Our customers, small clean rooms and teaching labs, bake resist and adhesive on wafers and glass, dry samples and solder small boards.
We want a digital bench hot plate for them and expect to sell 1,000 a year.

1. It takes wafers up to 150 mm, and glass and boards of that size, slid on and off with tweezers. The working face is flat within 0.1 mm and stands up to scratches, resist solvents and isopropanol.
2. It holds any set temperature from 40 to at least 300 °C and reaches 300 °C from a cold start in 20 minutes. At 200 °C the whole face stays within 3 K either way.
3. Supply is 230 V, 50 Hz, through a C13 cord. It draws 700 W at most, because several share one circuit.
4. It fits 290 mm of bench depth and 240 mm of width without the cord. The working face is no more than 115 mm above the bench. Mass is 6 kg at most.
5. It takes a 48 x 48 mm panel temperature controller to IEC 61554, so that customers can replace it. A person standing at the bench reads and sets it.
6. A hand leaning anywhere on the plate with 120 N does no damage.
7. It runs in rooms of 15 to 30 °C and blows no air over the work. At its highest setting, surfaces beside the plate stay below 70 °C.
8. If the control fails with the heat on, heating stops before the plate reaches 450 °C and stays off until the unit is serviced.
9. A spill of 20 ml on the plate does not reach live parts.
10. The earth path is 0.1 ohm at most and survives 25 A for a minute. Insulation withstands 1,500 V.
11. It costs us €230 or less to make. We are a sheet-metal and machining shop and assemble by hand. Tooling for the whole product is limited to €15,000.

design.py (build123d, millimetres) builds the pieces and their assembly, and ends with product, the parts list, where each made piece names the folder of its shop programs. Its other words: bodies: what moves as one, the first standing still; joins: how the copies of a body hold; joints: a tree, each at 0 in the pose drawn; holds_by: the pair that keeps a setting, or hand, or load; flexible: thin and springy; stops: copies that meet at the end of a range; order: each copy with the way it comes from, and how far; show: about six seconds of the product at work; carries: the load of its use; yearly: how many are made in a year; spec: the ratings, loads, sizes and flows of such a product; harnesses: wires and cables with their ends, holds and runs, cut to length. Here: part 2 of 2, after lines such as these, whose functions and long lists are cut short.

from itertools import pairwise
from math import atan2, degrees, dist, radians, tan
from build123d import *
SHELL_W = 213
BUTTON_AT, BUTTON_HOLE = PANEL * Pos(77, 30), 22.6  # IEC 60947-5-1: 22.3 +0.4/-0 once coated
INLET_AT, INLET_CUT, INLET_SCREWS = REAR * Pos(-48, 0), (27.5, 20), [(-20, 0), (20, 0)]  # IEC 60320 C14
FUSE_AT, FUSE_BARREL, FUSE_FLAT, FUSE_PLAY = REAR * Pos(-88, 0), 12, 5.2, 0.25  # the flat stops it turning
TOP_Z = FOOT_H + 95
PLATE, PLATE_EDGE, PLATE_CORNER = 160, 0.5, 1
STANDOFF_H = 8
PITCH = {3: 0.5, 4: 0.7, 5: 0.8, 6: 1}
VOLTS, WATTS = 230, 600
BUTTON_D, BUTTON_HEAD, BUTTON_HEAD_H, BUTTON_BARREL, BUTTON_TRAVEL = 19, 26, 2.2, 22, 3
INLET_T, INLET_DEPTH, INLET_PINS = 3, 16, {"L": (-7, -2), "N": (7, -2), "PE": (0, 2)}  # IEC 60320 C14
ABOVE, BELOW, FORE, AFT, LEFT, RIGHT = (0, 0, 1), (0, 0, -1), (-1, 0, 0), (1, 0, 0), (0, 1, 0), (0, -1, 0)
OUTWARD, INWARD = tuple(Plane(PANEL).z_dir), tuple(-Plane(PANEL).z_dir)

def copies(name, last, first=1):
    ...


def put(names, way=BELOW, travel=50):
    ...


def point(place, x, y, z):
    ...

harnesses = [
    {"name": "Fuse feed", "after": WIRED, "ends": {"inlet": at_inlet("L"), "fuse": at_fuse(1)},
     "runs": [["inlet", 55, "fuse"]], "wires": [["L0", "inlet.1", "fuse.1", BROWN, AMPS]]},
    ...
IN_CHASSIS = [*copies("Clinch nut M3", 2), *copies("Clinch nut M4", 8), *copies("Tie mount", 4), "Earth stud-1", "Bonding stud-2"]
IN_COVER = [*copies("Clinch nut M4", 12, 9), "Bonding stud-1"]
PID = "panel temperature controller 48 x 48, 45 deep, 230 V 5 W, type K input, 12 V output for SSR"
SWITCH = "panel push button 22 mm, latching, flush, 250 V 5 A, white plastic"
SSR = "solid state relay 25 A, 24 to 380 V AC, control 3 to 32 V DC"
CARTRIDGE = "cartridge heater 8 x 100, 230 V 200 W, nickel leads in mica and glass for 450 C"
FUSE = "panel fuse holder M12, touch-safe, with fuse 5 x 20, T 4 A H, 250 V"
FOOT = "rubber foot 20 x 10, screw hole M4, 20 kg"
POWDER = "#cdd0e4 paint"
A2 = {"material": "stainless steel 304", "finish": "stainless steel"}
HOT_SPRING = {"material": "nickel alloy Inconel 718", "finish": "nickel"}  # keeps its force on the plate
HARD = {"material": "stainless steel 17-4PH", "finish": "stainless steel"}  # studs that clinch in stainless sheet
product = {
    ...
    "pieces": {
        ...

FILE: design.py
        "Chassis": {"folder": "chassis", "material": "steel DC01", "finish": POWDER},
        "Bottom cover": {"folder": "cover", "material": "steel DC01", "finish": POWDER},
        "Guard": {"folder": "guard", "material": "stainless steel 304", "finish": "polished stainless steel"},
        "Liner": {"folder": "liner", "material": "stainless steel 304", "finish": "polished stainless steel"},
        "Hot plate": {"folder": "plate", "material": "aluminium tooling plate", "finish": "#bcb7c4 ceramic"},
        "Insulation": {"folder": "insulation", "material": "ceramic fibre board", "finish": "white ceramic"},
        "Mica cover": {"folder": "mica", "material": "mica sheet", "finish": "mica"},
        "Ceramic pillar": {"folder": "pillar", "material": "ceramic steatite", "finish": "white ceramic"},
        "Long lead bush": {"folder": "long_bush", "material": "ceramic steatite", "finish": "white ceramic"},
        "Lead bush": {"folder": "bush", "material": "ceramic steatite", "finish": "white ceramic"},
        "Spacer": {"folder": "spacer", "material": "ceramic steatite", "finish": "white ceramic"},
        "Warning label": {"folder": "warning_label", "material": "PET", "finish": "white plastic"},
        "Name label": {"folder": "name_label", "material": "PET", "finish": "#dcc87c plastic"},
        "Controller": {"bought": PID, "material": "ABS V0", "finish": "black plastic", "grams": 85},
        "Controller clamp": {"bought": "ratchet mounting frame for 48 x 48 panel units", "flexible": True,
                             "material": "ABS V0", "finish": "grey plastic", "grams": 3},
        "Controller digits": {"bought": PID, "material": "acrylic", "finish": "red, lit", "grams": 0.2},
        "Controller terminals": {"bought": PID, "material": "zinc steel", "finish": "zinc steel", "grams": 7},
        "Power switch": {"bought": SWITCH, "material": "PC V0", "finish": "#cfd0e0 plastic", "grams": 16,
                         "threads": [{"male": True, "d": BUTTON_BARREL, "pitch": 1, "from": [0, 0, 0], "to": [0, 0, -16]}]},
        "Power button": {"bought": SWITCH, "material": "PC V0", "finish": "#cfd0e0 plastic", "grams": 1},
        "Switch nut": {"bought": SWITCH, "material": "nickel brass", "finish": "nickel", "grams": 5,
                       "threads": [{"male": False, "d": BUTTON_BARREL, "pitch": 1, "from": [0, 0, 0], "to": [0, 0, 3]}]},
        "Mains inlet": {"bought": "IEC appliance inlet C14, 10 A, screwed, 6.3 mm tabs",
                        "material": "PA6 V0", "finish": "black plastic", "grams": 12},
        "Fuse holder": {"bought": FUSE, "material": "PBT-GF30 V0", "finish": "black plastic", "grams": 6,
                        "threads": [{"male": True, "d": FUSE_BARREL, "pitch": 1, "from": [0, 0, 0], "to": [0, 0, -10]}]},
        "Fuse holder nut": {"bought": FUSE, "material": "PBT-GF30 V0", "finish": "black plastic", "grams": 0.5,
                            "threads": [{"male": False, "d": FUSE_BARREL, "pitch": 1, "from": [0, 0, 0], "to": [0, 0, 4]}]},
        "Relay": {"bought": SSR, "material": "white plastic, potted", "finish": "white plastic", "grams": 75},
        "Relay base": {"bought": SSR, "material": "aluminium", "finish": "aluminium", "grams": 20},
        "Relay terminals": {"bought": SSR, "material": "brass, nickel plated", "finish": "nickel", "grams": 8},
        "Terminal block": {"bought": "porcelain terminal block, 2 poles, 4 mm2, 380 V 15 A, two fixing holes",
                           "material": "porcelain", "finish": "white ceramic", "grams": 24},
        "Heater": {"bought": CARTRIDGE, **A2, "grams": 27},
        "Heater end plug": {"bought": CARTRIDGE, "material": "ceramic", "finish": "white ceramic", "grams": 0.5},
        "Thermocouple": {"bought": "temperature probe K, 3 x 20, M6, insulated junction, glass cable, 600 C", **A2, "grams": 4,
                         "threads": [{"male": True, "d": 6, "pitch": 1, "from": [0, 0, 0], "to": [0, 0, -7]}]},
        "Thermal cut-out": {"bought": "ceramic bimetal thermal cut-out, 400 C, manual reset, 250 V 10 A, with nickel leads",
                            "material": "steatite ceramic", "finish": "white ceramic", "grams": 8},
        "Earth lug": {"bought": "bare nickel ring lug M4 on a lead 1 mm2 of nickel-clad copper in mica and glass for 450 C",
                      "material": "nickel", "finish": "nickel", "grams": 0.8},
        "Foot": {"bought": FOOT, "material": "rubber", "finish": "black rubber", "grams": 2.8},
        "Foot washer": {"bought": FOOT, "material": "zinc steel", "finish": "zinc steel", "grams": 0.6},
        "Inlet screw": {"bought": "countersunk screw ISO 7046, M3 x 10", "material": "steel", "finish": "zinc steel", "grams": 0.6,
                        "threads": [{"male": True, "d": 3, "pitch": 0.5, "from": [0, 0, -1.5], "to": [0, 0, -10]}]},
        "Inlet nut": {"bought": "ISO10511 M3"},
        "Spring washer M3": {"bought": "spring lock washer M3, DIN 127 B, 3.1 x 6.2 x 0.8", **HOT_SPRING, "grams": 0.1},
        "Spring washer M4": {"bought": "spring lock washer M4, DIN 127 B, 4.1 x 7.6 x 0.9", **HOT_SPRING, "grams": 0.2},
        "Set screw": {"bought": "ISO4026 M4x6", **A2},
        "Cut-out screw": {"bought": "ISO7045 M3x6", **A2},
        "Earth screw": {"bought": "ISO7045 M4x10", **A2},
        "Plate earth washer": {"bought": "toothed lock washer DIN 6797 A, M4, stainless", **A2, "grams": 0.2},
        "Plate washer": {"bought": "large washer ISO 7093 M5, 15 x 1, stainless", **A2, "grams": 1.2},
        "Wave washer": {"bought": "DIN137 M5", "material": "stainless spring steel 301", "finish": "stainless steel"},
        "Plate screw": {"bought": "ISO7045 M5x35", **A2},
        "Liner stud": {"bought": "STUD M4x25", **HARD},
        "Guard earth stud": {"bought": "STUD M4x8", **HARD},
        "Bonding stud": {"bought": "STUD M4x8"},
        "Toothed washer": {"bought": "toothed lock washer DIN 6797 A, M4", "material": "spring steel", "finish": "zinc steel", "grams": 0.2},
        "Standoff": {"bought": "hexagon standoff M4 x 8, tapped through, 7 across flats, stainless", **A2, "grams": 2,
                     "threads": [{"male": False, "d": 4, "pitch": PITCH[4], "from": [0, 0, 0], "to": [0, 0, STANDOFF_H]}]},
        "Grommet": {"bought": "silicone grommet for a 14 mm hole, 14 x 10, 2 mm panel", "flexible": True,
                    "material": "silicone", "finish": "black rubber", "grams": 1},
        "Tie mount": {"bought": "self-clinching cable tie mount, 8 x 4.8", "material": "steel", "finish": "zinc steel", "grams": 1.5},
        "Stack nut": {"bought": "ISO4032 M4"},
        "Earth stud": {"bought": "STUD M4x15"},
        "Earth nut": {"bought": "ISO4032 M4"},
        "Clinch nut M3": {"bought": "CLINCH M3"},
        "Clinch nut M4": {"bought": "CLINCH M4"},
        "Relay screw": {"bought": "ISO7045 M4x8"},
        "Block screw": {"bought": "ISO7045 M3x12"},
        "Cover screw": {"bought": "ISO7045 M4x6"},
        "Foot screw": {"bought": "ISO7045 M4x8"},
    },
    "bodies": {"base": ["Shell-1"], "button": ["Power button-1"]},
    "joins": [
        # In a jig: spot welds along both legs before the shell's corners are closed, and a seam along the rear wall
        ["Chassis-1", "Shell-1", "weld"],
        # Nuts, studs and tie mounts are self-clinching: the sheet flows into a groove and ribs under their heads
        *[[name, "Chassis-1", "press"] for name in IN_CHASSIS],
        *[[name, "Bottom cover-1", "press"] for name in IN_COVER],
        *[[name, "Liner-1", "press"] for name in copies("Liner stud", 4)],  # with their toothed washers they also earth the liner
        ["Guard earth stud-1", "Guard-1", "press"],
        *[[name, "Chassis-1", "snap"] for name in copies("Grommet", 6)],  # their rims keep spills out of the lead holes
        ["Controller clamp-1", "Controller-1", "snap"],
        ["Controller digits-1", "Controller-1", "glue"],
        ["Warning label-1", "Shell-1", "glue"],  # both are self-adhesive
        ["Name label-1", "Shell-1", "glue"],
    ],
    "joints": [{"name": "power", "type": "slide", "on": "base", "moves": "button",
                "at": point(BUTTON_AT, 0, 0, BUTTON_HEAD_H), "axis": INWARD, "range": [0, BUTTON_TRAVEL],
                "holds_by": ["Power button-1", "Power switch-1"]}],  # the switch's own latch and spring
    "stops": [{"joint": "power", "at": BUTTON_TRAVEL, "between": ["Power button-1", "Power switch-1"]}],
    "harnesses": harnesses,
    "order": [
        {"put": ["Chassis-1"]}, put(IN_CHASSIS, ABOVE, 15),  # those in the flanges go in before the legs are bent
        put(["Shell-1"], ABOVE, 80), put(copies("Grommet", 6), ABOVE),
        put(["Mains inlet-1", "Fuse holder-1"], AFT), put(copies("Inlet screw", 2), AFT),
        {"put": [*copies("Inlet nut", 2), "Fuse holder nut-1"], "path": [(-40, 0, 0), (0, 15, 0), (0, 0, -50)]},
        put(["Power switch-1", "Power button-1"], OUTWARD), {"put": ["Switch nut-1"], "path": [tuple(Vector(INWARD) * 38), (0, 20, 0), (0, 0, -60)]},
        put(["Controller-1", "Controller digits-1", "Controller terminals-1"], OUTWARD, 60), put(["Controller clamp-1"], INWARD, 90),
        put(["Relay-1", "Relay base-1", "Relay terminals-1"]),
        put(copies("Toothed washer", 11, 10)), put(copies("Relay screw", 2)), put(["Terminal block-1"]), put(copies("Block screw", 2)),
        {"group": "liner", "steps": [{"put": ["Liner-1"]}, put(copies("Liner stud", 4), ABOVE, 70)]},
        {"group": "guard", "steps": [{"put": ["Guard-1"]}, put(["Guard earth stud-1"], ABOVE, 70), put(["Toothed washer-8"]), put(["Earth nut-4"])]},
        # The leads of heaters, sensor, cut-out, lug and guard go on and are threaded as the stack grows
        {"group": "stack", "steps": [
            {"put": ["Hot plate-1"]}, put(copies("Heater", 3) + copies("Heater end plug", 3), RIGHT, PLATE), put(copies("Set screw", 3)),
            put(["Thermocouple-1", "Thermal cut-out-1", "Plate earth washer-1"]), put(["Earth lug-1"]),
            put([*copies("Spring washer M3", 2), "Spring washer M4-1"]), put([*copies("Cut-out screw", 2), "Earth screw-1"]),
            put(copies("Ceramic pillar", 4)), put(["Mica cover-1"]), put(["Insulation-1"]), put(["Insulation-2"]), put(["@liner"]),
            put(copies("Plate washer", 4)), put(copies("Wave washer", 4)), put(copies("Plate screw", 4)),
            put(copies("Spacer", 4) + copies("Long lead bush", 3) + copies("Lead bush", 2)), put(["@guard"], travel=80),
            put(copies("Standoff", 4))]},  # built face down; the standoffs screw it together before it is turned over
        put(["@stack"], ABOVE, 80), put(copies("Toothed washer", 4)), put(copies("Stack nut", 4)),
        put(["Toothed washer-5", "Toothed washer-9"]), put(["Earth nut-1", "Earth nut-5"]), put(["Toothed washer-6"]), put(["Earth nut-2"]),
        {"group": "cover", "steps": [
            {"put": ["Bottom cover-1"]}, put(IN_COVER[:-1], ABOVE), put(["Bonding stud-1"]),
            put(copies("Foot", 4) + copies("Foot washer", 4)), put(copies("Foot screw", 4)),
            put(["Toothed washer-7"], ABOVE), put(["Earth nut-3"], ABOVE)]},
        put(["@cover"]), put(copies("Cover screw", 6)),  # its earth ring goes on while it lies behind the base
        put(["Warning label-1", "Name label-1"], OUTWARD),
    ],
    "show": [{"move": {"power": BUTTON_TRAVEL}, "seconds": 1}, {"light": True, "seconds": 3.5},
             {"move": {"power": 0}, "seconds": 1}, {"light": False, "seconds": 0.5}],
    "carries": [{"on": ["Hot plate-1"], "newtons": 150}],
    "spec": {"size": [260, SHELL_W, TOP_Z], "grams": 5700, "volts": VOLTS, "watts": WATTS, "range_c": [30, 300], "wafer": 150,
             "hot": {"Hot plate-1": 350, **{name: 400 for name in copies("Heater", 3)}},
             # Only the seat's size is a chuck's: a bench hot plate is loaded with tweezers, and has no vacuum or lift pins
             "mates": [["Hot plate-1", "wafer chuck 150", [0, 0, TOP_Z], ABOVE],
                       ["Mains inlet-1", "IEC 60320 C14", point(INLET_AT, 0, 0, INLET_T), AFT]]},
}
